**Kick-off: small indoor toy quadcopter**

A consumer toy brand wants a small remote-controlled quadcopter for children of eight and up who are learning to fly. We have it made under contract, 150,000 a year. The maker is a general toy factory with a toolroom, plastics, metal, sewing, decorating, electronics and assembly lines, and the usual suppliers of motors, cells, magnets, fasteners and packaging.

Targets:
- Ready to fly, it fits a packing tray of 235 × 235 × 55 mm and weighs at most 85 g.
- It flies 0.12 h (seven minutes) on a charge, from a 3.7 V supply at an average of 11 W.
- Full thrust is at least 1.5 times the weight. It holds its height by itself.
- It obeys the brand's existing 2.4 GHz transmitter.
- Spare batteries are sold. A child changes one without tools and cannot fit it upside down. Flat metal laid against a loose battery must not short it.
- The battery charges from the brand's USB lead: 4.2 V, 0.3 A, with a three-way Molex PicoBlade plug, 1.25 mm pitch (plus, thermistor, minus).
- One press of a button stops all rotors, even if the software hangs. A blocked rotor shuts everything down within half a second.
- The rotors stay off a flat wall that the toy drifts into. It survives a 1 m drop onto a wooden floor.
- What breaks outside in a crash is sold as a spare, and a parent changes it with one small screwdriver.
- White with the brand's red as accent, lit for dim rooms, no screw heads seen from above.
- Use is in dry rooms at 5 to 35 °C. EN 71-1 and EN IEC 62115 apply.

Factory cost should stay under 11 dollars without transmitter and charging lead. Expect that to rule out some otherwise attractive drives.

# The design

**What seven minutes at 11 W allows**

11 W at 3.7 V is 3.0 A, and 3.0 A for 0.12 h is 0.36 Ah. A 500 mAh lithium-polymer cell covers that with 28% left. Rated 25C, it can give 12.5 A.

At the 85 g limit each rotor carries 0.21 N in hover. With a 97 mm disc the ideal power is T·√(T/2ρA) = 0.7 W per rotor, about a quarter of the 11 W in all. That leaves room for the losses of small blades, gears and motors. Discs of 55 mm would make a smaller toy but need 97/55 = 1.76 times the power, so seven minutes would become four.

**Four large discs in the tray**

The rotors stand on a 110 mm square, which leaves 13 mm between neighbouring discs. With guards the toy is 210 mm each way, so the tray keeps 25 mm for card and play. The hull sits in the middle with battery and board, and four hollow arms carry the drives.

**Getting torque from a 7 mm motor**

In hover each rotor needs about 2 mN m at 6,400 rpm, and at full throttle about 3.6 mN m at 8,700 rpm. Both are estimates to be tested.

Brushless motors would be efficient, but each needs a three-phase driver. The cost aim decides for brushed coreless motors, 7 × 16 mm, with one transistor each.

Such a motor turns 55,000 rpm at 3.7 V, so it gives 0.64 mN m per ampere. Driving the rotor directly would take 2/0.64 = 3.1 A in hover, against a rating of 1.8 A. One spur stage of 10 and 42 teeth cures that. At 1.6 A it offers 0.64 × 1.6 × 4.2 = 4.3 mN m before friction, against the 3.6 needed. With 3.4 V left at the motor under load, the speed is 55,000 × (3.4 − 0.9)/3.7/4.2 = 8,800 rpm. That is 1% above an estimate, so it must be measured, and blades or gearing matched again if it falls short. Lifting 1.5 times 81 g needs about 8,100 rpm.

Module 0.3 puts the motor 7.8 mm inboard of the rotor shaft, under a hump with four cooling windows. The board limits each motor to 2.6 A, or about 6 mN m at the rotor. That is 0.95 N on a tooth, roughly 0.95/(1.7 × 0.3 × 0.3) = 6 MPa. An acetal wheel and a nylon pinion run well on each other, but the warm pinion's fatigue and wear at 37,000 rpm need an endurance run.

**Holding the mesh**

The teeth tolerate centres 0.1 mm off. If the shells held motor and shaft separately, their locating clearance and the warp of a long arm would use that up. One nylon moulding per arm therefore holds the motor and both bushes.

The shaft is 1.5 mm stainless wire in two oiled bronze bushes, 9.6 mm apart between centres. At full throttle the mesh puts about 0.9 N on the lower bush: 0.38 MPa at 0.68 m/s, or 0.26 MPa·m/s, where oiled bronze takes well over 1. The shaft's upper end is stepped down to 1.3 mm so that its knurl passes the bushes without scoring them.

An acetal adapter is pressed on top. Two flats on it drive the polypropylene propeller, so the screw carries no torque and one right-hand screw serves both directions of spin.

**Bumpers instead of rings**

A full ring round each disc would protect best. It needs some 260 mm more of bow per rotor, about 4 g in all, on a toy already short of mass. I use an open loop at each corner: two struts and a bow in nylon, which springs back. Toward a wall met square it stands 1.2 mm beyond the disc.

**Shells without slides**

At 150,000 a year the shells are injection moulded in white ABS with 0.9 mm walls, split 18.5 mm above the floor. The humps' windows are formed where core and cavity shut on faces leaning 3°, so the upper mould needs no slides. Twelve screws enter from below, and two bosses on a diagonal, one in a round recess and one in a slot, align the halves.

**A battery a child can handle**

A bare pouch on a plug would save about 6 g, but a child would be handling a soft cell and pulling on wires. I put the cell in an ABS case whose end forms the tail of the hull, and which slides in from behind. Upside down, two keys on its lid ride on the rails, and it stands 11.0 mm high in a bay of 10.35 mm. Its terminals lie in niches a little over 1 mm behind the front face. The charge socket opens under its nose, so charging happens outside the toy.

A red latch holds the case. Its hook and catch slope at 40°, so pushing the pack home presses the latch down. With friction on both the slope and the guide this jams at a coefficient of 0.47. ABS on ABS can reach 0.5 to 0.6; acetal on ABS stays at 0.2 to 0.35, so the latch is acetal.

Two phosphor bronze springs meet the terminals. They stand in seats of the lower shell, so their solder joints carry current and no push.

**Stopping whatever the software does**

The button toggles a latch chip that alone enables the regulator. With it off, resistors hold the transistors' gates down and the motors stand. A comparator ends the pulses at 2.6 A without software, and a motor that draws stall current for 0.3 s stops all four. The same board carries the radio, inertial sensor and barometer. Foam over the barometer keeps draught from it.

**Leads**

Each arm holds two motor leads of 0.7 mm and two lamp leads. Forks on two ribs grip the motor leads above the gears' level. Each lead pair ends in a keyed plug, and lamp plugs do not enter motor sockets. No lead crosses a moving joint.

**Assembly and service**

Each drive is built on the bench: bushes into the carrier, shaft with gear from below, adapter on top, motor with pinion from above. The lower shell takes contacts, lamps, drives, nose and board. The board is screwed down before the contacts are soldered. The button is set on its switch, the motors are tried with the battery in, and the battery is drawn out again before the shells are closed. Pads, propellers, caps and guards go on from outside, so a broken propeller or guard comes off without opening the shells.

A parent could not change a nose ring that is glued in. Two screws from the front therefore hold it to the fascia, with their heads sunk in its face. It is sold with the lens that it holds.

The two hands of propeller look alike, and a parent could mix them up. The clockwise ones therefore have a raised dot on each blade, and the two arms they belong on have a sunk one. The others are plain.

**Check against the memo**

The model that follows still has the open loops. The rings asked for below alter the guard's mould, so they hold up its release.

- Size: met, 210 × 210 × 49 mm in a tray of 235 × 235 × 55 mm.
- Mass: not shown yet. The estimate is 50 g frame + 8 g rotors + 19 g battery = 77 g, only 9% under the limit. My own budget is 67 g, so it is 15% over that, mostly for walls that ABS can still fill. The rings called for below bring it to 81 g, to be confirmed on the scales.
- Flight time, 3.7 V and 11 W: the cell holds enough for 11 W, but that average is still open. Hover at 77 g is calculated at 2.7 A or 10 W, and climbs and turns add to it. The rings raise that to 10 × (81/77)^1.5 = 10.8 W, so it is to be tested with them on.
- Thrust: 4 × 35 g = 140 g, 1.8 times 77 g, or 1.7 times 81 g with rings; to be tested.
- Height hold and radio: to be tested.
- Battery: upside-down entry is blocked by 0.65 mm, but a hard push must be tried, and the bay's mouth stiffened if the shells spread; flat metal, met, with terminals 1.1 mm and charging pins 1.5 mm deep; charging lead, met for fit, while the small plug's wear in daily charging is to be tested. Its kind is rated for some 30 matings, so the brand must be asked for a sturdier one. It changes without tools, but the push to click it in is estimated at 11 to 21 N and must be tried with children.
- Button stop: met by the circuit. Blocked rotor: set for 0.3 s; to be tested.
- Wall: missed in normal flight. Level, the bumpers lead by 1.2 mm, but beyond about 3.5° of tilt the blades, which stand well above them, touch first. This is the price of light, low bumpers. Each loop must become a closed ring round its disc, level with the blades and stiff enough to stay off them in a knock, which has to be worked out. With the bow's present thin section it brings the toy to 77 + 4 = 81 g. Hover reaches 11 W at 82 g, so whatever taller struts and stiffness add beyond 1 g must be saved elsewhere.
- 1 m drop: to be tested.
- Spares: met for propellers, caps, guards, pads and nose ring. Open for the shells: the lower one holds the drives and glued lamps, which is no job for a parent, so any arm that breaks in the drop must be strengthened. One cross-head driver fits propeller, guard and nose ring screws; a nail lifts the cap.
- Looks: met. White and red, five lamps, no screw heads from above.
- 5 to 35 °C, EN 71-1 and EN IEC 62115: to be tested. The discs are open to fingers all round, since the loops lie below them, and that is the point to watch. The rings that the wall calls for must also keep fingers out from the side; what a finger still reaches from above and below is to be tested with them.
- Cost: not costed; parts and labour must be added up against the 11 dollars before release. Brushed motors, single transistors, four like drives and the upper shell's slide-free mould serve it.

design.py (build123d, millimetres) builds the pieces and their assembly, and ends with product, the parts list, where each made piece names the folder of its shop programs. Its other words: bodies: what moves as one, the first standing still; joins: how the copies of a body hold; joints: a tree, each at 0 in the pose drawn; after: joints that move first; holds_by: the pair that keeps a setting, or hand, or load; flexible: thin and springy; stops: copies that meet at the end of a range; couples: gears, screws, belts and cables; followers: pushed along until they touch; springs: their two ends; cables: drawn only; order: each copy with the way it comes from, and how far; show: about six seconds of the product at work; comes_out: pulls right out; bends: pressed aside as the other moves; yearly: how many are made in a year; spec: the ratings, loads, sizes and flows of such a product; drives: what moves each axis; balances: it walks, flies, swims or balances. Part 1 of 3:

FILE: design.py
"""Toy quadcopter, 21 cm across its guards: two moulded shells, four geared coreless drives, a flight board and a slide-in battery."""

from bisect import bisect
from functools import cache
from itertools import accumulate
from math import acos, atan2, cos, degrees, exp, hypot, log, pi, radians, sin, sqrt, tan

from build123d import *


# Layout. The nose points to -y. A pod has its own frame: origin on the floor under the rotor, x outward along the arm.
ROTOR_PITCH = 110
ARM_LENGTH = ROTOR_PITCH / sqrt(2)
SEAM = 18.5
WALL, RIB = 0.9, 0.9
INSIDE_RADIUS, ROOT_RADIUS = 0.5, 0.3  # where two walls meet, and at the root of a rail
DRAFT = 1
SHUT_OFF = 3  # the draft where a mould's steel shuts on steel
FIT = 0.1
UP, DOWN = 1, -1
# name: (heading of the arm, spin seen from above, angle of the blades)
ROTORS = {"front left": (-45, -1, 43), "front right": (-135, 1, -66), "rear right": (135, -1, 43), "rear left": (45, 1, -38)}
PODS = [Rot(0, 0, heading) * Pos(ARM_LENGTH, 0, 0) for heading, _, _ in ROTORS.values()]

# Skin: hull, brow, chin, arms and pods, blended into one another. Heights count from the seam, but HUMP_TOP from the floor; pairs are (above, below).
HULL_HALF_WIDTH, HULL_FRONT, HULL_REAR, HULL_SQUARENESS = 27.5, 27, 36, 2.5
HULL_HEIGHT, HULL_FULLNESS = {UP: 18, DOWN: 10.5}, {UP: 3.2, DOWN: 4}
ROOF_SLOPE, ROOF_CROWN, ROOF_PEAK_Y, ROOF_RADIUS, BELLY_RADIUS = 0.35, 6, -10, 450, 70
BROW_Y, BROW_HALF_WIDTH, BROW_HALF_LENGTH, BROW_HEIGHT, BROW_SLOPE = -30, 24, 17, {UP: 16.5, DOWN: 2}, 0.53
CHIN_HALF_WIDTH, CHIN_HALF_LENGTH, CHIN_HEIGHT = 12.8, 20, {UP: 6, DOWN: 13.5}
FACE_Y, FACE_HALF_WIDTH, FACE_RADIUS, CHIN_SLOPE, CHEEK_SLOPE = -31.2, 20, 10, 0.06, 0.35
ARM_HALF_WIDTH, ARM_HEIGHT = 4.7, {UP: 8.1, DOWN: 6.4}
ARM_ROOT, ARM_NECK, ARM_FLARE, ARM_SWEEP = 30, 62, 0.4, 2.3
ARM_RISE = {-1: 3.8, 1: 1.3}  # of the underside at the root: front arms, rear arms
POD_OUT, POD_IN, POD_HALF_WIDTH, POD_SQUARENESS = 12.1, 15, 9.3, 2.2
POD_TAPER = {UP: (2.3, 3.2, 1.9), DOWN: (3.5, 3.6, 1.15)}  # outer end, inner end and flank, 10 from the seam
POD_HEIGHT, POD_CONE = {UP: 10.2, DOWN: 17.2}, {UP: 0.17, DOWN: 0.1}
HULL_BLEND, POD_BLEND, EDGE_BLEND, SKIN_DRAFT = 4, 1.6, 0.55, 1.7
HUMP_TOP, HUMP_RADIUS, HUMP_SLOPE, HUMP_BELLY, HUMP_BLEND = 32.8, 4.9, 0.4, 9.5, 0.6
POD_STATIONS = {UP: [61.1, *(62 + 0.6 * k for k in range(9)), 67.6, 68.7, 70, 71.2, 72.2, *(73 + 0.53 * k for k in range(9))], DOWN: [*(61.25 + 1.25 * k for k in range(7)), 70.2, 72, 73.8, 75.8]}
STATIONS = {side: [*range(0, 57, 3), 56.5, 58.5, 60, *POD_STATIONS[side], ARM_LENGTH] for side in (UP, DOWN)}

# Screws: thread-forming, 1.4 x 6 in the shells and 1.4 x 5 elsewhere. Each has two diameters of full thread in the plastic, which locks it.
SCREW_D, SCREW_LENGTH, SHELL_SCREW_LENGTH, SCREW_HEAD_D, SCREW_HEAD_HEIGHT = 1.4, 5, 6, 2.7, 1.16
PILOT_D, PILOT_DEPTH, CLEAR_D, COUNTERBORE_D, BOSS_D, WELL_D = 1.1, 6, 1.6, 3.1, 3.3, 4.9
SHELL_CLEAR_D = 1.8  # ISO 273 coarse, since the shells' screws stand up to 125 apart
SCREW_SEAT, PILOT_TOP, BOSS_SPIGOT = 16.4, 23, 0.8
POD_SCREW_X, POD_SCREW_Y = -15.3, 2.9
POD_SCREWS = [(POD_SCREW_X, POD_SCREW_Y), (POD_SCREW_X, -POD_SCREW_Y)]
HULL_SCREWS = [(hand * x, y) for x, y in ((17.5, -24.3), (17, 19)) for hand in (1, -1)]
# Two bosses on a diagonal locate the upper shell: one in a round recess, the other in a slot that points at it.
LOCATORS, LOCATOR_SLOT = (HULL_SCREWS[0], HULL_SCREWS[3]), 0.4

# Gears: 4.2 to 1
MODULE, PINION_TEETH, GEAR_TEETH, SHIFT, DEDENDUM, PRESSURE_ANGLE = 0.3, 10, 42, 0.3, 1.4, 20
PINION_BACKLASH, GEAR_BACKLASH = 0.03, 0.06  # the mesh runs with its centres 0.1 off either way
RATIO = GEAR_TEETH / PINION_TEETH
MOTOR_X = -MODULE * (PINION_TEETH + GEAR_TEETH) / 2
GEAR_Z, GEAR_WIDTH, GEAR_WEB, GEAR_RIM_D, GEAR_HUB_D, GEAR_HUB_LENGTH = 9.6, 1.7, 0.9, 9.7, 3.4, 4.6
GEAR_HOLES, GEAR_HOLE_D, GEAR_HOLE_CIRCLE = 5, 1.8, 6.8
PINION_Z, PINION_WIDTH, PINION_BORE, PINION_CHAMFER = 9.3, 2.3, 0.95, 0.15
PINION_END_D, PINION_END = 2.2, 0.7  # its closed end stops on the motor's shaft

# Motor, shaft, bushes and carrier
MOTOR_D, MOTOR_LENGTH, MOTOR_SHAFT_D, MOTOR_Z = 7, 16, 1, 12.9
SHAFT_D, SHAFT_LENGTH, SHAFT_CHAMFER, KNURL_BORE, END_PLAY = 1.5, 26.1, 0.2, 1.44, 0.2  # the play is set last, by pushing the gear along its knurl against a shim
TIP_D, TIP_LENGTH, TIP_CONE, TIP_BORE, ADAPTER_BORE = 1.3, 6, 0.3, 1.24, 1.48  # the shaft's upper end is stepped down: 1.45 at most over its knurl, it clears the bushes
BUSH_D, BUSH_BORE, BUSH_LENGTH, BUSH_SEAT_D, BUSH_CHAMFER = 4.6, 1.56, 1.6, 4.54, 0.2
TOWER_D, TOWER_BORE, TOWER_BOTTOM, TOWER_TOP = 7.2, 3.9, GEAR_Z + GEAR_HUB_LENGTH + END_PLAY, 25.6
SLEEVE_D, SLEEVE_BORE, SLEEVE_BOTTOM, SLEEVE_TOP, SLEEVE_HOLE_D, SLEEVE_SLOT, SLEEVE_GRIP = 9.5, 6.94, 11.9, 21, 4.4, 3, 2.8
CRUSH_RIB_D, CRUSH_BORE = 1, 6.9  # four ribs stand proud of the seat, and keep the motor from turning when the nylon is damp and warm
MOTOR_KEEPER, MOTOR_FLOAT = (2, 2.4), 0.3  # a rib in each hump holds the motor in mesh: its place off the axis and its width
DECK, TAB_WIDTH, NOSE_D = 1.2, 7, 3.4

# Pod
HUMP_VENTS, HUMP_VENT_SIZE = [(47, 29.6, 5.1), (120, 28.7, 5.35)], (1.6, 3.2)  # (bearing, height, radius at which the tool shuts off)
HEEL_X, HEEL_PROFILE = 1.2, [(6.3, 3.4), (7.5, 11.5)]
SHAFT_HOLE_D = 4.8
COLLAR_D, COLLAR_END = 9, 13.2
SPIGOT_D, SPIGOT_FLATS, SPIGOT_END = 6.6, 5.6, 15.4  # a third flat, on top, keeps a guard from going on upside down
FOOT_RING_D, PAD_D, PAD_HEIGHT = 8.8, 8.2, 0.9
PAD_HOLE_D, PAD_STEM_TOP, PAD_BARB, PAD_HEAD = 3.6, 4, 0.4, 1.5
GEAR_VENT, GEAR_VENT_SIZE = (-9.6, 3.2), (3.4, 1.1)
ARM_RIBS, ARM_RIB_TIP = {UP: [-27], DOWN: [-19.8, -32]}, {UP: 20.5, DOWN: 18}
FORK_WIDTH, FORK_SLOT, FORK_FLOOR, FORK_TOP = 3.3, 1.4, 19.3, 21.2  # a fork on each lower rib grips the motor's leads, in line with the gap between the pod's bosses
LAMP_X, LAMP_SEAT, LED_D, LED_FLANGE_D, LED_FLANGE, LED_LEG, LED_LEG_PITCH = -40, 17.7, 3, 3.8, 1, 4, 2.5

# Rotor: adapter, propeller and cap
ADAPTER_D, ADAPTER_SHOULDER, STEM_D, STEM_BOTTOM, HUB_D, HUB_BOTTOM, HUB_TOP = 4.1, 32.2, 5.6, 32.3, 8.6, 41, 45
STUB_D, STUB_FLATS, STUB_STEP, STUB_TOP, HUB_POCKET_D, HUB_FLOOR = 3.8, 2.9, 36, 41.6, 5.8, 42.6
# radius, leading edge (ahead, height), trailing edge (behind, height), thickness, camber
BLADE = [(2.5, 2.6, 44.2, 2.6, 41.7, 1.35, 0.2), (6, 4.3, 44.5, 4.6, 40.6, 1.25, 0.4), (11, 6.1, 44.8, 6.8, 39.8, 1.15, 0.7), (16, 6.7, 44.9, 7.3, 39.6, 1.05, 0.8),
         (22, 6.4, 44.8, 6.7, 39.9, 1, 0.8), (29, 5.8, 44.7, 5.9, 40.5, 0.95, 0.7), (36, 5.1, 44.6, 5.1, 41.2, 0.95, 0.6), (43, 4.3, 44.5, 4.3, 41.8, 0.95, 0.5), (50, 3.4, 44.4, 3.4, 42.4, 0.95, 0.4)]
PROP_RADIUS, BLADE_CORNER = 48.5, 2
# A raised dot on each blade of the clockwise propellers, and a sunk one on the arms they belong on
MARK_D, MARK_RADIUS, MARK_ROOT, MARK_TOP, MARK_ARM_X, MARK_DEPTH = 1.4, 11, 43.15, 44.2, -23.8, 0.3
BLADE_EDGE = 0.4  # the trailing edge, as thin as the mould fills
# The section, from its round nose back: share of the chord, share of the thickness
AEROFOIL = [(0.02, 0.45), (0.08, 0.8), (0.17, 0.95), (0.3, 1), (0.45, 0.99), (0.62, 0.95), (0.8, 0.82)]
CAP_D, CAP_HEIGHT = 7.9, 4
CAP_SPIGOT, CAP_BORE, CAP_PRESS, CAP_BEAD, CAP_BEAD_DEPTH, CAP_SLIT = 2, 3.9, 0.08, 0.04, 1.2, 1
PRY_WIDTH, PRY_DEPTH = 2.4, 0.6  # a notch in each side of the hub lets a nail or a blade under the cap

# Guard: a hub on the pod's spigot, two struts and a bow
GUARD_HUB_END, GUARD_MOUTH_D, GUARD_WELL_D = 19.4, 6.4, 4.6
GUARD_FLOOR = 1
GUARD_ROOT, GUARD_CORNER, GUARD_CORNER_RADIUS, GUARD_REACH = (14, 3.9), (43.5, 27), 4.5, 52
ROOT_SECTION, STRUT_SECTION, CORNER_SECTION, BOW_SECTION, BOW_LEAN = (1.7, 2.4), (1.35, 1.75), (1.3, 2.1), (1.05, 4.1), 41  # width, height
STRUT_RISE, BOW_RISE = 3.9, 3.2
ROOT_FLARE, ROOT_FLARE_LENGTH = (0.7, 1.5), 6  # where a strut leaves the hub: wider, higher
GUARD_GROOVE, GUARD_RIM = (0.7, 0.3), 0.8  # round the hub's mouth: width, depth

# Top panel, vents and power button
PANEL_WIDTH, PANEL_FRONT, PANEL_REAR, PANEL_CORNER, PANEL_RISE = 12.6, -20.6, 15.4, 3.5, 0.9
PANEL_HOLE_D, PANEL_HOLE_X, PANEL_HOLE_PITCH = 2.2, 3.1, 5.5
PANEL_ROWS = {0: (-1, 1), 1: (-1.5, -0.5, 0.5, 1.5), -1: (-1.5, -0.5, 0.5, 1.5)}  # by column, in pitches; one more hole is drilled in the middle
BELLY_VENT_D = 4.2
SIDE_VENTS, SIDE_VENT_ANGLE = [(12.6, -10.6, 2), (16.5, -8.1, 1.7), (19.9, -5.9, 1.2)], 33  # x, y, size
SCOOP_RADIUS, SCOOP = 5, [(-4.5, -0.2), (-2.3, 0.17), (0, 0.3), (4.6, 0.25), (8.7, 0.17), (11.2, 0.07), (13.5, -0.2)]  # the side vents lie in a shallow groove: from the first vent, depth
BUTTON_Y, BUTTON_D, BUTTON_TOP = -15.5, 7.6, 37.9
BUTTON_FLANGE_D, BUTTON_FLANGE, BUTTON_SEAT, BUTTON_STEM_D, BUTTON_TRAVEL = 9.4, 1, 34.2, 2.2, 0.25
BUTTON_FLOAT = 0.5  # the button stands on the switch, so far below its seat that it cannot hold the switch down
BUTTON_SKIRT_BORE, BUTTON_SKIRT_END = 6.7, 25.8  # its skirt goes over the switch's corners and keeps it there while the shells are closed

# Nose. Its pieces have their own frame: origin on the face of the fascia, z forward, y up.
NOSE_Z, FASCIA_Y, FASCIA_THICKNESS, FASCIA_FLAT, FASCIA_RADIUS, FASCIA_LAP = 22, -28, 1.1, 16, 19, 0.45
NOSE = Location(Plane((0, FASCIA_Y, NOSE_Z), x_dir=(1, 0, 0), z_dir=(0, -1, 0)))
MOUTH_TOP = [(0, 33), (6, 32), (11, 29.2), (18.5, 24.6), (25, 21), (28.4, 19.3)]  # x, height
MOUTH_BOTTOM = [(0, 8.9), (5, 9.7), (9.3, 12.1), (13, 15.2), (16.5, 16.8), (22, 17.5), (28.4, 18)]
FASCIA_TIP = (29.2, 4.9)  # where its wings end: across, forward
RING_RADIUS, RING_TOP, RING_DEPTH, RING_BEVEL, RING_FACE_RADIUS = 12.3, 10.8, 5.2, 1.4, 9.6
RING_DISH = (4.6, 4.8)  # height of the face at the lens and at the rim
RING_SHOULDER, LENS_BEVEL = 40, 0.5  # from this bearing up, the ring follows the brow
RING_SCREW_X, RING_SCREW_SEAT = 7.4, 1  # two screws from the front, with their heads sunk in the ring
LENS_D, LENS_HEIGHT = 7.6, 5
LENS_FLANGE_D, LENS_WALL = 9, 1.1

# Battery: a cased cell whose end is the tail of the hull
TAIL_Y, TAIL_RADIUS, TAIL_HALF_WIDTH, SLIDE_GAP = 23.5, 36, 18.7, 0.2
CASE_WIDTH, CASE_FRONT, CASE_REAR, CASE_BOTTOM, CASE_TOP, CASE_WALL, CASE_DRAFT = 27.4, -19.9, 27, 12, 22.1, 0.95, 0.7
CASE_PINS, CASE_PIN_D, CASE_PIN_LENGTH, CASE_BORE_TOP = [(8, 29.5), (-8, 29.5)], 1.4, 1.5, 27.5
CELL_SIZE, CELL_FRONT, CELL_BOARD = (25, 37, 7.5), -12.9, (17, 1, 4)
BULKHEAD_WIDTH, BULKHEAD_TOP = 9, 20.7  # two ribs and a bulkhead keep the pouch off the terminals and the spring
NICHE_WIDTH, NICHE_DEPTH = 5.3, 1.5  # each terminal lies at the back of a niche, 1.1 behind the case's front, where nothing flat can bridge the two
# Charge socket: Molex PicoBlade 53047, three pins at 1.25, open to the underside of the pack's nose and shut in while the pack is in the craft
CHARGE_SIZE, CHARGE_PITCH, CHARGE_TAIL, CHARGE_Y, CHARGE_Z, CHARGE_COLLAR_TOP = (5.5, 3.2, 4.2), 1.25, 2.3, -17.1, 12.7, 15
RAIL_X, RAIL_FRONT, RAIL_REAR, GUIDE_REAR, GUIDE_TOP, KEEPER_X, KEEPER_FRONT, BATTERY_TRAVEL = 9, -15.5, 23.8, 25, 14.5, 11.5, 16, 51
CASE_CORNER, RAMP_START, RAMP_ANGLE = 1.8, 21.5, 22  # the case's round nose and the ramps on rails and keepers lead the pack in from 1 high or low
GATE_ROOM = 0.4  # between the end stops, the bay stands back from the gate marks on the case's nose
OVER_TRAVEL, KEY_TOP, KEY_REAR = 0.4, 23, 22  # the pack goes so far past its catch; upside down, its keys ride on the rails and it cannot enter
LATCH_Y, LATCH_SIZE, LATCH_TOP, LATCH_CROWN, LATCH_TRAVEL = 27.2, (7.2, 2), 34.5, 0.5, 1.4
LATCH_ARM_WIDTH, LATCH_ARM_BOTTOM, LATCH_ARM_TOP, HOOK_FRONT, HOOK_REAR, HOOK_TOP, CATCH_TIP = 4, 27.6, 29.3, 19.4, 21.8, 30.7, 29.7
LATCH_SHOULDERS, LATCH_SLEEVE_D, LATCH_SLEEVE_BORE, LATCH_SLEEVE_END = (9.2, 2.4), 4.1, 2.25, 24.2
HOOK_LAND, HOOK_SLOPE = 0.2, 40  # hook and catch slope away behind their flats, so pushing the pack home presses the latch down until it clicks
LATCH_SKIRT_END, LATCH_SKIRT_WALL, COAMING_TOP = 22.8, 1.1, 24.2  # the latch's skirt fills its way through the lid, pressed or not, and shuts the cell in
LATCH_WAY, WAY_LEAN = 4.8, (LATCH_ARM_TOP - COAMING_TOP) * tan(radians(SHUT_OFF))
SPRING_D, SPRING_WIRE, SPRING_FREE, SPRING_COILS, SPRING_PIN_D, SPRING_PIN_TOP = 3.2, 0.35, 8.3, 6, 2, 25.9  # 2.5 N fitted and 3.4 N where the hook lets go
CONTACT_X, CONTACT_Y, LEAF_THICKNESS, LEAF_WIDTH, LEAF_TAB_WIDTH, LEAF_TAB_LENGTH, LEAF_RADIUS = 6.5, -21.85, 0.25, 4.5, 3, 1.6, 0.75
LEAF_FLATS, LEAF_BENDS = (13.8, 0.3, 7.8, 0.9), (90, 83, 50)  # a hairpin: down from the board, across, up, and its tip
LEAF_FREE = (0, -8, 0)  # it is bent 1.1 further out than it sits, and presses with about 1.4 N
# A contact stands by its wings in two rebates of the lower shell, with a buttress behind it; it is soldered there, so the joint carries current only.
WING_SPAN, WING_BOTTOM, WING_TOP, WING_LAP, WING_PLAY, BUTTRESS = 7.2, 13.5, 18, 1, 0.05, 1.2
CLIP_THICKNESS, CLIP_WIDTH, CLIP_RADIUS, CLIP_GAP, CLIP_NOTCH = 0.3, 4.6, 0.3, 1.05, 0.5  # it sits in a notch of the tray's rim, under the lid
CLIP_FLATS, CLIP_BENDS = (4.6, CLIP_GAP - 2 * CLIP_RADIUS, 1.4, 2.4), (90, 90, -35)  # outer leg, back, inner leg and solder tag

# Flight board
BOARD_Z, BOARD_THICKNESS, BOARD_HALF_WIDTH, BOARD_FRONT, BOARD_REAR, BOARD_CORNER = 23.4, 0.8, 18.5, -23.4, 15, 5
BOARD_TOP = BOARD_Z + BOARD_THICKNESS
BOARD_SCREWS = [(hand * 16, y) for y in (-19, 12) for hand in (1, -1)]
CONTACT_SLOT, BOARD_PROP = (3.4, 1), (1.1, 2.5)  # the prop stands between the contacts and takes the push on the button
LEAD_D, MOTOR_LEAD_D, CELL_LEAD_D = 0.6, 0.7, 1.3  # AWG 30, 28 and 22
LEAD_BEND, LEAD_PITCH, LEAD_ENTRY = 2.5, 0.9, 19.5  # beside the board
# Sockets and plugs: Molex Pico-EZmate, pitch 1.2, pressed in from above. The leads leave a socket along its x.
PIN_PITCH, SOCKET_BACK, SOCKET_FRONT, SOCKET_HEIGHT = 1.2, -2, 2.5, 1.4
PLUG_BACK, PLUG_FRONT, PLUG_FLOOR, PLUG_TOP, PLUG_KEY, LEAD_Z = -1.5, 2.1, 0.4, 1.55, 0.6, 1
MOTOR_PINS, LAMP_PINS = 2, 3  # all five lamps' plugs have one pin-out and an empty middle way, and do not go into a motor's socket
SOCKET_X, SOCKET_Y, SOCKET_PITCH = 14.9, -13.9, 5.9  # down each side: front motor, front lamp, rear motor, rear lamp
ARM_SOCKETS, LAMP_SOCKETS = ([Pos(hand * SOCKET_X, SOCKET_Y + (row + lamp) * SOCKET_PITCH, BOARD_TOP) * Rot(0, 0, 90 - 90 * hand) for hand, row in ((1, 0), (-1, 0), (-1, 2), (1, 2))] for lamp in (0, 1))
NOSE_SOCKET = Pos(11.6, -19.6, BOARD_TOP) * Rot(0, 0, -90)
SWITCH_SIZE, SWITCH_BODY, SWITCH_HEIGHT, SWITCH_PLUNGER_D = 4.5, 2.9, 3.8, 2.5
BAROMETER, BAROMETER_SIZE, BAROMETER_PORT_D = (-8.6, 4), (2.5, 2, 0.95), 0.3  # Bosch BMP280
FOAM_SIZE, FOAM_CORNER = (5, 5, 3), 1  # stuck down by its rim and squeezed a third over the barometer, to keep draught from it


def blend(gaps, radius):
    least = min(gaps)
    return least - radius * log(sum(exp((least - gap) / radius) for gap in gaps))


def dome(share, reach, h, height, fullness):
    """Gap to a dome on the seam plane. share: how far toward its rim the point lies in plan; fullness 2 is an ellipse, 4 nearly square."""
    return hypot(reach, h) * (1 - (share**fullness + (h / max(height, 2)) ** fullness + 1e-9) ** (-1 / fullness))


def oval(a, b, squareness):
    return (abs(a) ** squareness + abs(b) ** squareness) ** (1 / squareness)


def skin_gap(x, y, h, side):
    """How far outside the skin a point lies, h above or below the seam."""
    x, h = abs(x), abs(h)
    gable = hypot(x, ROOF_CROWN) - ROOF_CROWN if side == UP else 0
    fall = ROOF_SLOPE * gable + (y - ROOF_PEAK_Y) ** 2 / (2 * ROOF_RADIUS) if side == UP else x * x / (2 * BELLY_RADIUS)
    plan = oval(x / HULL_HALF_WIDTH, y / (HULL_REAR if y > 0 else HULL_FRONT), HULL_SQUARENESS)
    back = y - BROW_Y
    gaps = [
        dome(plan, hypot(x, y), h, HULL_HEIGHT[side] - fall, HULL_FULLNESS[side]),
        dome(hypot(x / BROW_HALF_WIDTH, back / BROW_HALF_LENGTH), hypot(x, back), h, BROW_HEIGHT[side] - BROW_SLOPE * gable, 3),
        dome(hypot(x / CHIN_HALF_WIDTH, back / CHIN_HALF_LENGTH), hypot(x, back), h, CHIN_HEIGHT[side], 2.4),
    ]
    for hand in (1, -1):
        for end in (1, -1):
            along = (hand * x + end * y) / sqrt(2)
            root = (min(max(ARM_NECK - along, 0), 50) / (ARM_NECK - ARM_ROOT)) ** 2
            across = (end * y - hand * x) / sqrt(2) + ARM_SWEEP * root
            arm = dome(abs(across) / (ARM_HALF_WIDTH + ARM_FLARE * root), across, h, ARM_HEIGHT[side] - (side == DOWN) * ARM_RISE[end] * root, 2)
            gaps.append(arm + max(along - ARM_NECK - 4, 0) ** 2 / 10 + max(ARM_ROOT - along, 0) ** 2 / 25)
    cheek = (side == DOWN) * h * (CHIN_SLOPE + CHEEK_SLOPE * x * x / (x * x + CHIN_HALF_WIDTH**2))
    face = FACE_Y - y - max(x - FACE_HALF_WIDTH, 0) ** 2 / (2 * FACE_RADIUS) + cheek
    frame = -blend([-blend(gaps, HULL_BLEND), -face], EDGE_BLEND)
    u, v = (x + abs(y)) / sqrt(2) - ARM_LENGTH, (x - abs(y)) / sqrt(2)
    outer, inner, flank = (size - taper * (h / 10) ** 2 for size, taper in zip((POD_OUT, POD_IN, POD_HALF_WIDTH), POD_TAPER[side]))
    middle = u - (outer - inner) / 2
    pod = hypot(middle, v) * (1 - 1 / (oval(middle / max((outer + inner) / 2, 1), v / max(flank, 1), POD_SQUARENESS) + 1e-9))
    cap = h - POD_HEIGHT[side] + POD_CONE[side] * (sqrt(u * u + v * v + 4) - 3)
    gap = blend([frame, -blend([-pod, -cap], EDGE_BLEND)], POD_BLEND)
    if side == UP:
        down = min(HUMP_TOP - SEAM - h, 2 * HUMP_BELLY)
        flank = hypot(u - MOTOR_X, v) - HUMP_RADIUS - HUMP_SLOPE * down * (1 - down / (2 * HUMP_BELLY))
        gap = blend([gap, -blend([-flank, down], EDGE_BLEND)], HUMP_BLEND)
    return gap + h * tan(radians(SKIN_DRAFT))


def reach(start, way, side, depth=0, guess=3):
    """How far it is from a point on the seam plane to the skin, or to a layer so deep under it."""
    gap = lambda t: skin_gap(start[0] + way[0] * t, start[1] + way[1] * t, way[2] * t, side) + depth
    t, here, rate = guess, gap(guess), 1
    for _ in range(80):
        if abs(here) < 1e-9:
            break
        step = max(-2, min(2, -here / max(rate, 0.25)))
        there = gap(t + step)
        t, here, rate = t + step, there, (there - here) / step
    return t


@cache
def section(x, y, heading, side, count=18):
    """Outer and inner curve of the skin, from the seam to the crest over (x, y), in the upright plane of that heading."""
    way = lambda rise: (cos(rise) * cos(radians(heading)), cos(rise) * sin(radians(heading)), sin(rise))
    rises, lengths = [pi / 2 * k / 36 for k in range(37)], [3]
    for rise in rises:
        lengths.append(reach((x, y), way(rise), side, guess=lengths[-1]))
    flat = [(t * cos(rise), t * sin(rise)) for t, rise in zip(lengths[1:], rises)]
    chords = [(hypot(a[0] - b[0], a[1] - b[1]), atan2(a[0] - b[0], b[1] - a[1])) for a, b in zip(flat, flat[1:])]
    whole = sum(length for length, _ in chords)
    # The points close up where the section turns; round the humps they keep an even pitch.
    closer = min(abs(hypot(x, y) - ARM_LENGTH + 4) / 16, 1) ** 2 if side == UP else 1
    run = [0, *accumulate(length / whole + closer * abs(chords[min(k + 2, 35)][1] - chords[max(k - 2, 0)][1]) / 12 for k, (length, _) in enumerate(chords))]
    curves = [], []
    for k in range(count + 1):
        i = min(bisect(run, run[-1] * k / count) - 1, 35)
        ray = way(rises[i] + rises[1] * (run[-1] * k / count - run[i]) / (run[i + 1] - run[i]))
        outer = reach((x, y), ray, side, guess=lengths[i + 1])
        px, py, h = x + ray[0] * outer, y + ray[1] * outer, max(ray[2] * outer, 0.02)
        steep = hypot(*(skin_gap(px + a, py + b, h + c, side) - skin_gap(px - a, py - b, h - c, side) for a, b, c in ((0.01, 0, 0), (0, 0.01, 0), (0, 0, 0.01)))) / 0.02
        inner = reach((x, y), ray, side, WALL * max(steep, 0.95), outer - WALL)
        for curve, t in zip(curves, (outer, inner)):
            curve.append((x + ray[0] * t, y + ray[1] * t, SEAM + side * ray[2] * t))
    return curves


@cache
def skin(side, inner=False):
    """The airframe's body above or below the seam, or the room inside it, lofted arm by arm from the centre out and round the pod."""
    def curve(arm, along, turn):
        points = section(along * cos(radians(arm)), along * sin(radians(arm)), arm + turn, side)[inner]
        return Edge.make_spline(points, parameters=list(range(len(points))))

    faces = []
    for arm in (-45, 45):
        turns = [90 - 45 * cos(pi / 2 * min(along / 54, 1)) ** 2 for along in STATIONS[side]]
        faces += Shell.make_loft([Wire([curve(arm, along, turn), curve(arm, along, -turn)]) for along, turn in zip(STATIONS[side], turns)]).faces()
        faces += Shell.make_loft([Wire([curve(arm, ARM_LENGTH, turn)]) for turn in range(-90, 91, 10)]).faces()
    faces += [face.mirror(Plane.YZ) for face in faces]
    rim = [edge for edge in Shell(faces).edges() if edge.length > 1 and abs(edge.position_at(0.5).Z - SEAM) < 0.01]
    return Solid(Shell([*faces, Face(Wire(rim))])).fix()


def peg(d, tip, root, draft=DRAFT):
    """A round boss or core pin along z: d across at its tip, wider toward its root."""
    height = abs(root - tip)
    return Solid.make_cone(d / 2, d / 2 + height * tan(radians(draft)), height, Plane((0, 0, tip), z_dir=(0, 0, root - tip)))


def rod(d, z0, z1):
    return Solid.make_cylinder(d / 2, abs(z1 - z0), Plane.XY.offset(min(z0, z1)))


def rib(x0, x1, y0, y1, tip, root, draft=DRAFT):
    """A rib or core blade along z: these sizes at its tip, wider toward its root."""
    grow = abs(root - tip) * tan(radians(draft))
    face = Face.make_rect(abs(x1 - x0) + 2 * grow, abs(y1 - y0) + 2 * grow, Plane(((x0 + x1) / 2, (y0 + y1) / 2, root), x_dir=(1, 0, 0), z_dir=(0, 0, tip - root)))
    return Solid.extrude_taper(face, (0, 0, tip - root), draft) if draft else Solid.extrude(face, (0, 0, tip - root))


def turned(*points):
    """A body turned about z from the corners (radius, height) of its section."""
    return Solid.revolve(Face(Wire.make_polygon([(r, 0, z) for r, z in points])), 360, Axis.Z)


def level(z, side):
    """A plane at that height that faces up or down, with y kept."""
    return Plane((0, 0, z), x_dir=(side, 0, 0), z_dir=(0, 0, side))


def lengthwise(x0, x1, *points):
    """A bar from x0 to x1, from the corners (y, z) of its section."""
    return Solid.extrude(Face(Wire.make_polygon([(x0, y, z) for y, z in points])), (x1 - x0, 0, 0))


def spigot_outline(play=0):
    """A guard's spigot or its cup, with x up: a flat on each side and one on top."""
    with BuildSketch() as s:
        Circle((SPIGOT_D + play) / 2)
        with Locations(((SPIGOT_FLATS + play) / 2, 0)):
            Rectangle(2 * SPIGOT_D, SPIGOT_FLATS + play, align=(Align.MAX, Align.CENTER), mode=Mode.INTERSECT)
    return s.sketch


def across_arm(x):
    """The plane square to the arm at x, centred on the seam, with y across the pod."""
    return Plane((x, 0, SEAM), x_dir=(0, 0, 1), z_dir=(1, 0, 0))


def heel(inset=0):
    """The step under the pod's outer end, or the room in it."""
    (r0, z0), (r1, z1) = HEEL_PROFILE
    with BuildPart() as p:
        with BuildSketch(Plane.XZ) as s:
            Polygon((0, z0 - 1 + inset), (r0 - inset, z0 - 0.6 + inset), (r1 - inset, z1 + inset), (0, z1 + inset), align=None)
            fillet(s.vertices().sort_by(Axis.Y)[1], 1.5 - inset)
        revolve(axis=Axis.Z)
    return p.part.moved(Pos(HEEL_X, 0, 0))


def collar(side):
    """Half of the collar and flatted spigot that carry a guard."""
    r, end = COLLAR_D / 2, SPIGOT_END - FIT
    with BuildPart() as p:
        with BuildSketch(Plane.XY.offset(SEAM)):
            with BuildLine():
                Polyline((COLLAR_END - 1, r), (COLLAR_END, r), (COLLAR_END, 0), (COLLAR_END - 5, 0), (COLLAR_END - 5, r + 1), (COLLAR_END - 3.4, r + 1))
                TangentArc((COLLAR_END - 1, r), (COLLAR_END - 3.4, r + 1), tangent=(-1, 0))
            make_face()
        revolve(axis=Axis((0, 0, SEAM), (1, 0, 0)))
        with BuildSketch(across_arm(COLLAR_END)):
            add(spigot_outline())
        extrude(amount=end - COLLAR_END)
        chamfer(p.faces().sort_by(Axis.X)[-1].edges(), 0.3)
        split(bisect_by=level(SEAM, side))
    return p.part


def spigot_bore(side):
    with BuildPart() as p:
        with BuildSketch(across_arm(COLLAR_END - 4)):
            Circle((NOSE_D + FIT) / 2)
        extrude(amount=SPIGOT_END - COLLAR_END + 4.5)
        split(bisect_by=level(SEAM, side))
    return p.part


def hump_vent(core_side):
    """A window along x, parted by the leaning face on which core and cavity shut."""
    with BuildPart() as p:
        with BuildSketch(Plane.YZ.offset(-1.9)):
            RectangleRounded(*HUMP_VENT_SIZE, 0.6)
        extrude(amount=4.3)
        split(bisect_by=Plane.YZ.rotated((0, -SHUT_OFF, 0)), keep=Keep.BOTTOM if core_side else Keep.TOP)
    return p.part


def hump_vents(core_side):
    """The four windows of a hump: the part that the core forms, or the part that the cavity forms."""
    with BuildPart() as p:
        for bearing, z, shut_off in HUMP_VENTS:
            for hand in (1, -1):
                with Locations(Rot(0, 0, hand * bearing) * Pos(shut_off, 0, z)):
                    add(hump_vent(core_side))
    return [solid.moved(Pos(MOTOR_X, 0, 0)) for solid in p.solids()]


def mouth_outline(lap=0):
    """The opening round the nose, seen from the front, or the outline of a wall that laps its lips."""
    with BuildSketch() as s:
        with BuildLine():
            for points, lift in ((MOUTH_TOP, lap), (MOUTH_BOTTOM, -lap)):
                Spline(*[(-x, z + lift) for x, z in points[:0:-1]], *[(x, z + lift) for x, z in points])
            (x, top), (_, bottom) = MOUTH_TOP[-1], MOUTH_BOTTOM[-1]
            for hand in (1, -1):
                ThreePointArc((hand * x, top + lap), (hand * (x + 0.4 + 1.3 * lap), (top + bottom) / 2), (hand * x, bottom - lap))
        make_face()
    return s.sketch


def before_fascia(depth, half_width):
    """All that lies in front of the fascia's face, or of a layer so deep behind it."""
    y, wing, radius = FASCIA_Y + depth, half_width - FASCIA_FLAT, FASCIA_RADIUS + depth
    tip = y - radius + sqrt(radius**2 - wing**2)
    with BuildPart() as p:
        with BuildSketch():
            with BuildLine():
                Line((-FASCIA_FLAT, y), (FASCIA_FLAT, y))
                for hand in (1, -1):
                    TangentArc((hand * FASCIA_FLAT, y), (hand * half_width, tip), tangent=(hand, 0))
                Polyline((half_width, tip), (half_width, tip - 4), (-half_width, tip - 4), (-half_width, tip))
            make_face()
        extrude(amount=2 * SEAM + 5)
    return p.part


@cache
def mouth(side):
    with BuildPart() as p:
        with BuildSketch(Plane.XZ):
            add(mouth_outline())
        extrude(amount=45)
        add(before_fascia(FASCIA_THICKNESS / 2, FASCIA_TIP[0]), mode=Mode.INTERSECT)
        split(bisect_by=level(SEAM, side))
    return p.part


def tail_outline(inset=0):
    """Plan of the hull's tail, which belongs to the battery."""
    with BuildSketch() as s:
        with Locations((0, TAIL_Y + TAIL_RADIUS)):
            Circle(TAIL_RADIUS - inset)
        with Locations((0, TAIL_Y + 5)):
            Rectangle(2 * (TAIL_HALF_WIDTH - inset), 24, mode=Mode.INTERSECT)
    return s.sketch


def beyond_skin(side):
    return SEAM + side * 21


def bay_mouth(side):
    """What a shell leaves free for the battery's tail."""
    with BuildPart() as p:
        with BuildSketch(level(SEAM, side)):
            with Locations((0, SLIDE_GAP - OVER_TRAVEL)):
                add(tail_outline())
        extrude(amount=abs(beyond_skin(side) - SEAM))
    return p.part


@cache
def panel():
    """The raised oval on the roof."""
    with BuildPart() as p:
        with BuildSketch(Plane.XY.offset(BUTTON_SEAT - 3)) as s:
            with Locations((0, (PANEL_FRONT + PANEL_REAR) / 2)):
                Rectangle(PANEL_WIDTH + 1, PANEL_REAR - PANEL_FRONT + 1)
            fillet(s.vertices().group_by(Axis.Y)[-1], PANEL_WIDTH / 2 + 0.4)
            fillet(s.vertices().group_by(Axis.Y)[0], PANEL_CORNER + 0.5)
        extrude(amount=8, taper=5)
        add(skin(UP).moved(Pos(0, 0, PANEL_RISE)), mode=Mode.INTERSECT)
    return p.part


def roof(x, y):
    return SEAM + reach((x, y), (0, 0, 1), UP)


@cache
def scoops():
    """The tapering grooves round the side vents."""
    (x, y, _), sections = SIDE_VENTS[0], []
    along = Vector(1, 0, 0).rotate(Axis.Z, SIDE_VENT_ANGLE)
    across = Vector(0, 0, 1).cross(along)
    for run, depth in SCOOP:
        left, middle, right = (Vector(spot.X, spot.Y, roof(spot.X, spot.Y)) for spot in (Vector(x, y) + along * run + across * step for step in (-1, 0, 1)))
        out = along.cross(right - left).normalized()
        sections.append(Wire.make_circle(SCOOP_RADIUS, Plane(middle + out * (SCOOP_RADIUS - depth), x_dir=out, z_dir=along)))
    groove = Solid.make_loft(sections)
    return [groove, groove.mirror(Plane.YZ)]


@cache
def shell_holes(side):
    """What is sunk into a shell from the outside."""
    far = beyond_skin(side)
    with BuildPart() as p:
        if side == UP:
            with Locations(*PODS):
                add(peg(SHAFT_HOLE_D, TOWER_TOP + 0.6, HUMP_TOP + 1))
            with Locations((0, BUTTON_Y)):
                add(peg(BUTTON_D + 0.35, BUTTON_SEAT - 0.5, far, 0.6))
            for pod, (_, spin, _) in zip(PODS, ROTORS.values()):
                if spin < 0:
                    x, y, _ = (pod * Pos(MARK_ARM_X, 0)).position
                    with Locations((x, y)):
                        add(peg(MARK_D, roof(x, y) - MARK_DEPTH, far))
            add(scoops())
            for column, rows in PANEL_ROWS.items():
                for row in rows:
                    x, y = column * PANEL_HOLE_X, row * PANEL_HOLE_PITCH
                    with Locations((x, y)):  # the corner holes go through, the others are dimples
                        add(peg(PANEL_HOLE_D, roof(x, y) - (2 if abs(row) == 1.5 else -0.25), far))
            for x, y, size in SIDE_VENTS:
                with Locations(*[Pos(hand * x, y) * Rot(0, 0, hand * SIDE_VENT_ANGLE) for hand in (1, -1)]):
                    add(rib(-size / 2, size / 2, -size / 2, size / 2, roof(x, y) - 2.2, far))
        else:
            with Locations(*HULL_SCREWS, *[pod * Pos(*at) for pod in PODS for at in POD_SCREWS]):
                add(peg(COUNTERBORE_D, SCREW_SEAT, far))
                add(rod(SHELL_CLEAR_D, SCREW_SEAT, SEAM))
            (x, y), (length, width) = GEAR_VENT, GEAR_VENT_SIZE
            with Locations(*PODS):
                add(rod(PAD_HOLE_D, far, PAD_STEM_TOP + 0.5))
                for hand in (1, -1):
                    add(rib(x - length / 2, x + length / 2, hand * y - width / 2, hand * y + width / 2, MOTOR_Z, far))
            with Locations(*[pod * Pos(LAMP_X, 0) for pod in PODS]):
                add(peg(LED_D + FIT / 2, LAMP_SEAT + 0.5, far, 0.75))
    return p.solids()


@cache
def shell_outside(side):
    """A shell's outer body with its humps or feet, collars and holes."""
    with BuildPart() as p:
        add(skin(side))
        with Locations(*PODS):
            add(collar(side))
            if side == DOWN:
                add([heel(), peg(FOOT_RING_D, PAD_HEIGHT, PAD_STEM_TOP, 5)])
        if side == UP:
            add(panel())
        add(shell_holes(side), mode=Mode.SUBTRACT)
    return p.part


def ramp(x, z, side):
    """What is taken off the end of a rail or keeper at the bay's mouth."""
    end = CASE_REAR + 1
    return lengthwise(x - RIB, x + RIB, (RAMP_START, z), (RAMP_START, z - side), (end, z - side), (end, z + side * (end - RAMP_START) * tan(radians(RAMP_ANGLE))))


def rails():
    """The battery's bay in the lower shell: two floor rails and two side guides, with round ends."""
    floor, rail_top, guide = SEAM - CHIN_HEIGHT[DOWN], CASE_BOTTOM - 0.05, (CASE_WIDTH + RIB) / 2 + SLIDE_GAP
    with BuildPart() as p:
        for x, rear, top in ((RAIL_X, RAIL_REAR, rail_top), (guide, GUIDE_REAR, GUIDE_TOP)):
            with BuildSketch(Plane.XY.offset(top)):
                with Locations((x, (RAIL_FRONT + rear) / 2), (-x, (RAIL_FRONT + rear) / 2)):
                    SlotOverall(rear - RAIL_FRONT, RIB, rotation=90)
            extrude(amount=floor - top, taper=-0.6)
        add([ramp(hand * RAIL_X, rail_top, DOWN) for hand in (1, -1)], mode=Mode.SUBTRACT)
    return p.solids()


def end_stops():
    """The front of the battery's bay, with the seats of the contacts."""
    far, x, stop = beyond_skin(DOWN), CASE_WIDTH / 2 - CASE_CORNER, CASE_FRONT - OVER_TRAVEL
    back, lip = CONTACT_Y - LEAF_THICKNESS / 2, CONTACT_Y + LEAF_THICKNESS / 2 + WING_PLAY
    edge, clear = WING_SPAN / 2 + WING_PLAY, WING_SPAN / 2 - WING_LAP
    with BuildPart() as p:
        add(rib(clear - CONTACT_X, CONTACT_X - clear, lip, stop - GATE_ROOM, SEAM, far, 0.6))
        for hand in (1, -1):
            middle = hand * CONTACT_X
            add(rib(hand * (CONTACT_X + clear), hand * x, lip, stop, SEAM, far, 0.6))
            add([rib(middle + way * clear, middle + way * (edge + RIB), back - 1, lip + 0.5, SEAM, far, 0.6) for way in (1, -1)])
            add(rib(middle - BUTTRESS / 2, middle + BUTTRESS / 2, FASCIA_Y + FASCIA_THICKNESS + 2 * FIT, back, SEAM, far, 0.6))
            add(rib(middle - clear + 0.5, middle + clear - 0.5, back, lip, far - 1, SEAM + 1, 0), mode=Mode.SUBTRACT)
            for way in (1, -1):  # the rebates, each with a lead-in
                x0, x1 = middle + way * (clear - 0.5), middle + way * edge
                add(lengthwise(x0, x1, (back - 2, WING_BOTTOM), (lip, WING_BOTTOM), (lip, WING_TOP), (lip + 0.4, SEAM), (lip + 0.4, SEAM + 1), (back - 2, SEAM + 1)), mode=Mode.SUBTRACT)
        add(rib(-BOARD_PROP[0] / 2, BOARD_PROP[0] / 2, stop - GATE_ROOM - 0.2 - BOARD_PROP[1], stop - GATE_ROOM - 0.2, BOARD_Z, far, 0.6))
    return p.solids()


def fork():
    """Holds a motor's two leads in the middle of the arm."""
    half, slot = FORK_WIDTH / 2, FORK_SLOT / 2
    with BuildPart() as p:
        add(rib(-RIB / 2, RIB / 2, -half, half, FORK_TOP, beyond_skin(DOWN), 0.6))
        add(lengthwise(-RIB, RIB, (-slot, FORK_FLOOR), (slot, FORK_FLOOR), (slot, FORK_TOP - 0.4), (slot + 0.3, FORK_TOP), (-slot - 0.3, FORK_TOP), (-slot, FORK_TOP - 0.4)), mode=Mode.SUBTRACT)
    return p.part


@cache
def shell_ribs(side):
    """Bosses and ribs that stand in a shell; those that reach past the seam are whole here."""
    far, behind = beyond_skin(side), FASCIA_Y + FASCIA_THICKNESS + FIT
    with BuildPart() as p:
        add(before_fascia(-FIT / 2, FASCIA_TIP[0] + 1))
        split(bisect_by=level(SEAM, side))
        with Locations(*PODS):
            for x in ARM_RIBS[side]:
                add(rib(x - RIB / 2, x + RIB / 2, -8, 8, ARM_RIB_TIP[side], far, 0.6))
                if side == DOWN:
                    add(fork().moved(Pos(x, 0, 0)))
        if side == UP:
            with Locations(*[at for at in HULL_SCREWS if at not in LOCATORS], *[pod * Pos(*at) for pod in PODS for at in POD_SCREWS]):
                add(peg(BOSS_D, SEAM, far))
            with Locations(*LOCATORS):
                add(peg(BOSS_D, SEAM - BOSS_SPIGOT, far))
            with Locations(*[pod * Pos(MOTOR_X + MOTOR_KEEPER[0], 0) for pod in PODS]):
                add(rib(-RIB / 2, RIB / 2, -MOTOR_KEEPER[1] / 2, MOTOR_KEEPER[1] / 2, MOTOR_Z + MOTOR_LENGTH + MOTOR_FLOAT, far))
            with Locations((0, BUTTON_Y)):
                add(peg(BUTTON_FLANGE_D + 0.8, BUTTON_SEAT, far))
                add(peg(BUTTON_D, BUTTON_SEAT + 0.55, BUTTON_SEAT, 45), mode=Mode.SUBTRACT)
            add([groove.moved(Pos(0, 0, -WALL)) for groove in scoops()])
            for hand in (1, -1):
                add(rib(hand * (KEEPER_X - RIB / 2), hand * (KEEPER_X + RIB / 2), KEEPER_FRONT, CASE_REAR, CASE_TOP + SLIDE_GAP, far, 0.6))
                add(ramp(hand * KEEPER_X, CASE_TOP + SLIDE_GAP, UP), mode=Mode.SUBTRACT)
            add(rib(-LATCH_ARM_WIDTH, LATCH_ARM_WIDTH, HOOK_REAR, TAIL_Y + 1, CATCH_TIP, far, 0.6))
            land = HOOK_REAR + HOOK_LAND
            add(lengthwise(-LATCH_ARM_WIDTH - 1, LATCH_ARM_WIDTH + 1, (land, CATCH_TIP), (land + 3, CATCH_TIP), (land + 3, CATCH_TIP + 3 * tan(radians(HOOK_SLOPE)))), mode=Mode.SUBTRACT)
            add(rib(-RIB / 2, RIB / 2, behind + 0.1, behind + 2.5, NOSE_Z + RING_TOP - 3, far, 0.6))
        else:
            with Locations(*PODS):
                add(rib(POD_SCREW_X - WELL_D / 2, POD_SCREW_X + WELL_D / 2, -8, 8, SEAM - DECK, far, 0.6))
                add(peg(PAD_HOLE_D + 2, PAD_STEM_TOP, far))
            with Locations(*[pod * Pos(LAMP_X, 0) for pod in PODS]):
                add(peg(LED_D + 2.1, LAMP_SEAT, far))
            with Locations(*HULL_SCREWS):
                add(peg(WELL_D + 0.3, SEAM, far))
            with Locations(*BOARD_SCREWS):
                add(peg(BOSS_D, BOARD_Z, far))
            add(end_stops())
            add(rib(-RIB / 2, RIB / 2, behind + 0.1, CONTACT_Y, NOSE_Z - RING_RADIUS + 3, far, 0.6))
        # pilot holes, and the recesses that locate the upper shell
        if side == UP:
            with Locations(*HULL_SCREWS, *[pod * Pos(*at) for pod in PODS for at in POD_SCREWS]):
                add(peg(PILOT_D - 0.06, PILOT_TOP, SEAM - 1, 0.75), mode=Mode.SUBTRACT)
        else:
            with Locations(*BOARD_SCREWS):
                add(peg(PILOT_D - 0.06, BOARD_TOP - PILOT_DEPTH, BOARD_TOP, 0.75), mode=Mode.SUBTRACT)
            (x0, y0), (x1, y1) = LOCATORS
            with BuildSketch(Plane.XY.offset(SEAM - BOSS_SPIGOT)):
                with Locations((x0, y0)):
                    Circle((BOSS_D + FIT) / 2)
                with Locations((x1, y1)):
                    SlotCenterToCenter(LOCATOR_SLOT, BOSS_D + FIT, rotation=degrees(atan2(y1 - y0, x1 - x0)))
            extrude(amount=BOSS_SPIGOT + 1, taper=-3, mode=Mode.SUBTRACT)
    return p.part


@cache
def shell_inside(side):
    """The room in a shell, between its bosses and ribs."""
    with BuildPart() as p:
        add(skin(side, True))
        if side == DOWN:
            add(rails(), mode=Mode.SUBTRACT)
            fillet(p.edges(Select.NEW), ROOT_RADIUS)
            with Locations(*PODS):
                add(heel(WALL))
        add(shell_ribs(side), mode=Mode.SUBTRACT)
    return p.part


def shell_openings(side):
    """Notches in the rim and windows that are formed from the inside."""
    return [mouth(side), *(spigot_bore(side).moved(pod) for pod in PODS), *shell_windows(side, True)]


def shell_windows(side, core_side):
    """The inner or the outer parts of the humps' windows."""
    return [shape.moved(pod) for pod in PODS for shape in hump_vents(core_side) if side == UP]


def past_seam(ribs, side):
    """Those ends of bosses that reach into the other half."""
    return ribs.split(level(SEAM, -side), keep=Keep.TOP)


def shell(side):
    with BuildPart() as p:
        add(shell_outside(side))
        add(shell_inside(side), mode=Mode.SUBTRACT)
        add([bay_mouth(side), *shell_openings(side), *shell_windows(side, False), rod(PANEL_HOLE_D if side == UP else BELLY_VENT_D, SEAM, beyond_skin(side))], mode=Mode.SUBTRACT)
        add(past_seam(shell_ribs(side), side))
    return p.part


def make_upper_shell():
    return shell(UP)


def make_lower_shell():
    return shell(DOWN)


def make_fascia():
    """The recessed wall round the nose ring; it stands behind the lips of both shells."""
    half_width, tip = FASCIA_TIP
    with BuildPart() as p:
        with BuildSketch(Plane.XY.offset(tip)):
            with Locations((0, -NOSE_Z)):
                add(mouth_outline(FASCIA_LAP))
        extrude(amount=-tip - 2)
        add(before_fascia(FASCIA_THICKNESS, half_width).moved(NOSE.inverse()), mode=Mode.INTERSECT)
        add(before_fascia(0, half_width + 1).moved(NOSE.inverse()), mode=Mode.SUBTRACT)
        with Locations((RING_SCREW_X, 0), (-RING_SCREW_X, 0)):
            add(peg(BOSS_D, RING_SCREW_SEAT - SCREW_LENGTH, -0.5))
            add(peg(PILOT_D - 0.06, RING_SCREW_SEAT - SCREW_LENGTH - 0.5, 0.5, 0.75), mode=Mode.SUBTRACT)
        add(rod(LED_D + FIT, -3, 1), mode=Mode.SUBTRACT)
    return p.part

def ring_outline(inset=0, radius=RING_RADIUS, top=RING_TOP):
    """Round below, and flattened between two shoulders under the brow."""
    r = radius - inset
    x, y = r * cos(radians(RING_SHOULDER)), r * sin(radians(RING_SHOULDER))
    with BuildSketch() as s:
        with BuildLine():
            ThreePointArc((x, y), (0, top - inset), (-x, y))
            ThreePointArc((-x, y), (0, -r), (x, y))
        make_face()
    return s.sketch


def make_nose_ring():
    shoulder, floor, rim = RING_DEPTH - RING_BEVEL, RING_DISH[0] - LENS_WALL, RING_FACE_RADIUS + 0.7
    with BuildPart() as p:
        for z, inset in ((0, 0), (shoulder, 0.15)):
            with BuildSketch(Plane.XY.offset(z)):
                add(ring_outline(inset))
        with BuildSketch(Plane.XY.offset(RING_DEPTH)):
            add(ring_outline(0, rim, rim))
        loft(ruled=True)
        add(turned((0, RING_DISH[0]), (LENS_D / 2, RING_DISH[0]), (RING_FACE_RADIUS - 0.3, RING_DISH[1]), (RING_FACE_RADIUS, RING_DEPTH), (0, RING_DEPTH)), mode=Mode.SUBTRACT)
        for z, inset in ((0, 1), (floor, 1.15)):
            with BuildSketch(Plane.XY.offset(z)):
                add(ring_outline(inset))
        loft(ruled=True, mode=Mode.SUBTRACT)
        fillet(p.edges().filter_by_position(Axis.Z, floor - 0.01, floor + 0.01), INSIDE_RADIUS)
        add(peg(LENS_D + 2, LENS_WALL, floor + 0.5))
        add([peg(LENS_D + FIT, RING_DEPTH, 0), peg(LENS_D, RING_DISH[0] - LENS_BEVEL, RING_DEPTH, 45)], mode=Mode.SUBTRACT)
        with PolarLocations(RING_SCREW_X, 2):  # the screws' wells, each joined to the lens's seat by a web
            add([peg(WELL_D, 0, floor + 0.5), rib(-3, -1.8, -1.5, 1.5, LENS_WALL, floor + 0.5)])
            add([rod(CLEAR_D, -1, RING_DEPTH), peg(COUNTERBORE_D, RING_SCREW_SEAT, RING_DEPTH + 1)], mode=Mode.SUBTRACT)
    return p.part


def make_nose_lens():
    r, edge = LENS_D / 2, LENS_HEIGHT - 0.8
    with BuildPart() as p:
        with BuildSketch(Plane.XZ):
            with BuildLine():
                Polyline((0, LENS_HEIGHT - 1.3), (r - LENS_WALL - 0.1, edge - 0.8), (r - LENS_WALL, 0), (LENS_FLANGE_D / 2, 0), (LENS_FLANGE_D / 2, LENS_WALL), (r + 0.05, LENS_WALL), (r - 0.02, edge))
                TangentArc((0, LENS_HEIGHT), (r - 0.02, edge), tangent=(1, 0))
                Line((0, LENS_HEIGHT), (0, LENS_HEIGHT - 1.3))
            make_face()
        revolve(axis=Axis.Z)
    return p.part


def make_button():
    r, under, flange, skirt = BUTTON_D / 2, BUTTON_TOP - 1.3, BUTTON_SEAT - BUTTON_FLOAT, BUTTON_SKIRT_BORE / 2
    step = flange - BUTTON_FLANGE
    with BuildPart() as p:
        add(turned((0, BUTTON_TOP), (r - 1.4, BUTTON_TOP), (r - 1.1, BUTTON_TOP - 0.25), (r - 0.8, BUTTON_TOP), (r - 0.4, BUTTON_TOP), (r - 0.05, BUTTON_TOP - 0.4), (r, flange),
                   (BUTTON_FLANGE_D / 2, flange), (BUTTON_FLANGE_D / 2, step), (skirt + RIB + 0.07, step), (skirt + RIB, BUTTON_SKIRT_END), (skirt + 0.3, BUTTON_SKIRT_END),
                   (skirt, BUTTON_SKIRT_END + 0.3), (skirt - 0.07, step), (r - 1, step), (r - 1.1, under), (0, under)))
        add(peg(BUTTON_STEM_D, BOARD_TOP + SWITCH_HEIGHT, under, 0.6))
    return p.part


def spur_outline(teeth, shift, backlash):
    """Involute teeth, the first on +x."""
    pitch, angle = MODULE * teeth / 2, radians(PRESSURE_ANGLE)
    base, root, tip = pitch * cos(angle), pitch + MODULE * (shift - DEDENDUM), pitch + MODULE * (shift + 1)
    involute = lambda r: tan(acos(base / r)) - acos(base / r)
    half = lambda r: (MODULE * (pi / 2 + 2 * shift * tan(angle)) - backlash) / (2 * pitch) + involute(pitch) - involute(max(r, base))
    start = max(root, base)
    with BuildSketch() as s:
        with BuildLine() as outline:
            at = lambda r, turn: (r * cos(turn), r * sin(turn))
            for hand in (1, -1):
                ThreePointArc(*[at(r, hand * half(r)) for r in (start, (start + tip) / 2, tip)])
                if start > root:
                    Line(at(root, hand * half(root)), at(start, hand * half(start)))
            ThreePointArc(at(tip, -half(tip)), (tip, 0), at(tip, half(tip)))
            ThreePointArc(at(root, half(root)), at(root, pi / teeth), at(root, 2 * pi / teeth - half(root)))
        make_face([edge.rotate(Axis.Z, 360 * k / teeth) for k in range(teeth) for edge in outline.edges()])
    return s.sketch


def make_spur_gear():
    with BuildPart() as p:
        extrude(spur_outline(GEAR_TEETH, -SHIFT, GEAR_BACKLASH), GEAR_WIDTH, dir=(0, 0, 1))
        add(peg(GEAR_RIM_D, GEAR_WEB, GEAR_WIDTH, 3), mode=Mode.SUBTRACT)
        add(peg(GEAR_HUB_D, GEAR_HUB_LENGTH, GEAR_WEB))
        with PolarLocations(GEAR_HOLE_CIRCLE / 2, GEAR_HOLES):
            add(peg(GEAR_HOLE_D, 0, GEAR_WIDTH, 2), mode=Mode.SUBTRACT)
        r = KNURL_BORE / 2
        add(turned((0, 0), (r, 0), (r, GEAR_HUB_LENGTH - 0.2), (r + 0.15, GEAR_HUB_LENGTH), (0, GEAR_HUB_LENGTH)), mode=Mode.SUBTRACT)
    return p.part


def make_pinion():
    r, bore = MODULE * (PINION_TEETH / 2 + 1 + SHIFT), PINION_BORE / 2
    with BuildPart() as p:
        extrude(spur_outline(PINION_TEETH, SHIFT, PINION_BACKLASH), PINION_WIDTH, dir=(0, 0, 1))
        add(turned((bore, 0), (r + 1, 0), (r + 1, PINION_WIDTH - PINION_CHAMFER - 1), (r - PINION_CHAMFER, PINION_WIDTH), (bore + PINION_CHAMFER, PINION_WIDTH), (bore, PINION_WIDTH - PINION_CHAMFER)), mode=Mode.INTERSECT)
        add(peg(PINION_END_D, -PINION_END, 0, 3))
    return p.part


def shaft_profile():
    """Corners (radius, height) of the rotor shaft."""
    r, tip, step, c = SHAFT_D / 2, TIP_D / 2, SHAFT_LENGTH - TIP_LENGTH, SHAFT_CHAMFER
    return [(0, 0), (r - c, 0), (r, c), (r, step - TIP_CONE), (tip, step), (tip, SHAFT_LENGTH - c), (tip - c, SHAFT_LENGTH), (0, SHAFT_LENGTH)]


def make_rotor_shaft():
    """Hard-drawn wire. The knurl under the gear never enters a bush; the one under the adapter is rolled on the thinner tip."""
    with BuildPart() as p:
        add(turned(*shaft_profile()))
    return p.part


def make_bush():
    with BuildPart() as p:
        Cylinder(BUSH_D / 2, BUSH_LENGTH, align=(Align.CENTER, Align.CENTER, Align.MIN))
        chamfer(p.edges().filter_by(GeomType.CIRCLE), BUSH_CHAMFER)
        Hole(BUSH_BORE / 2)
    return p.part
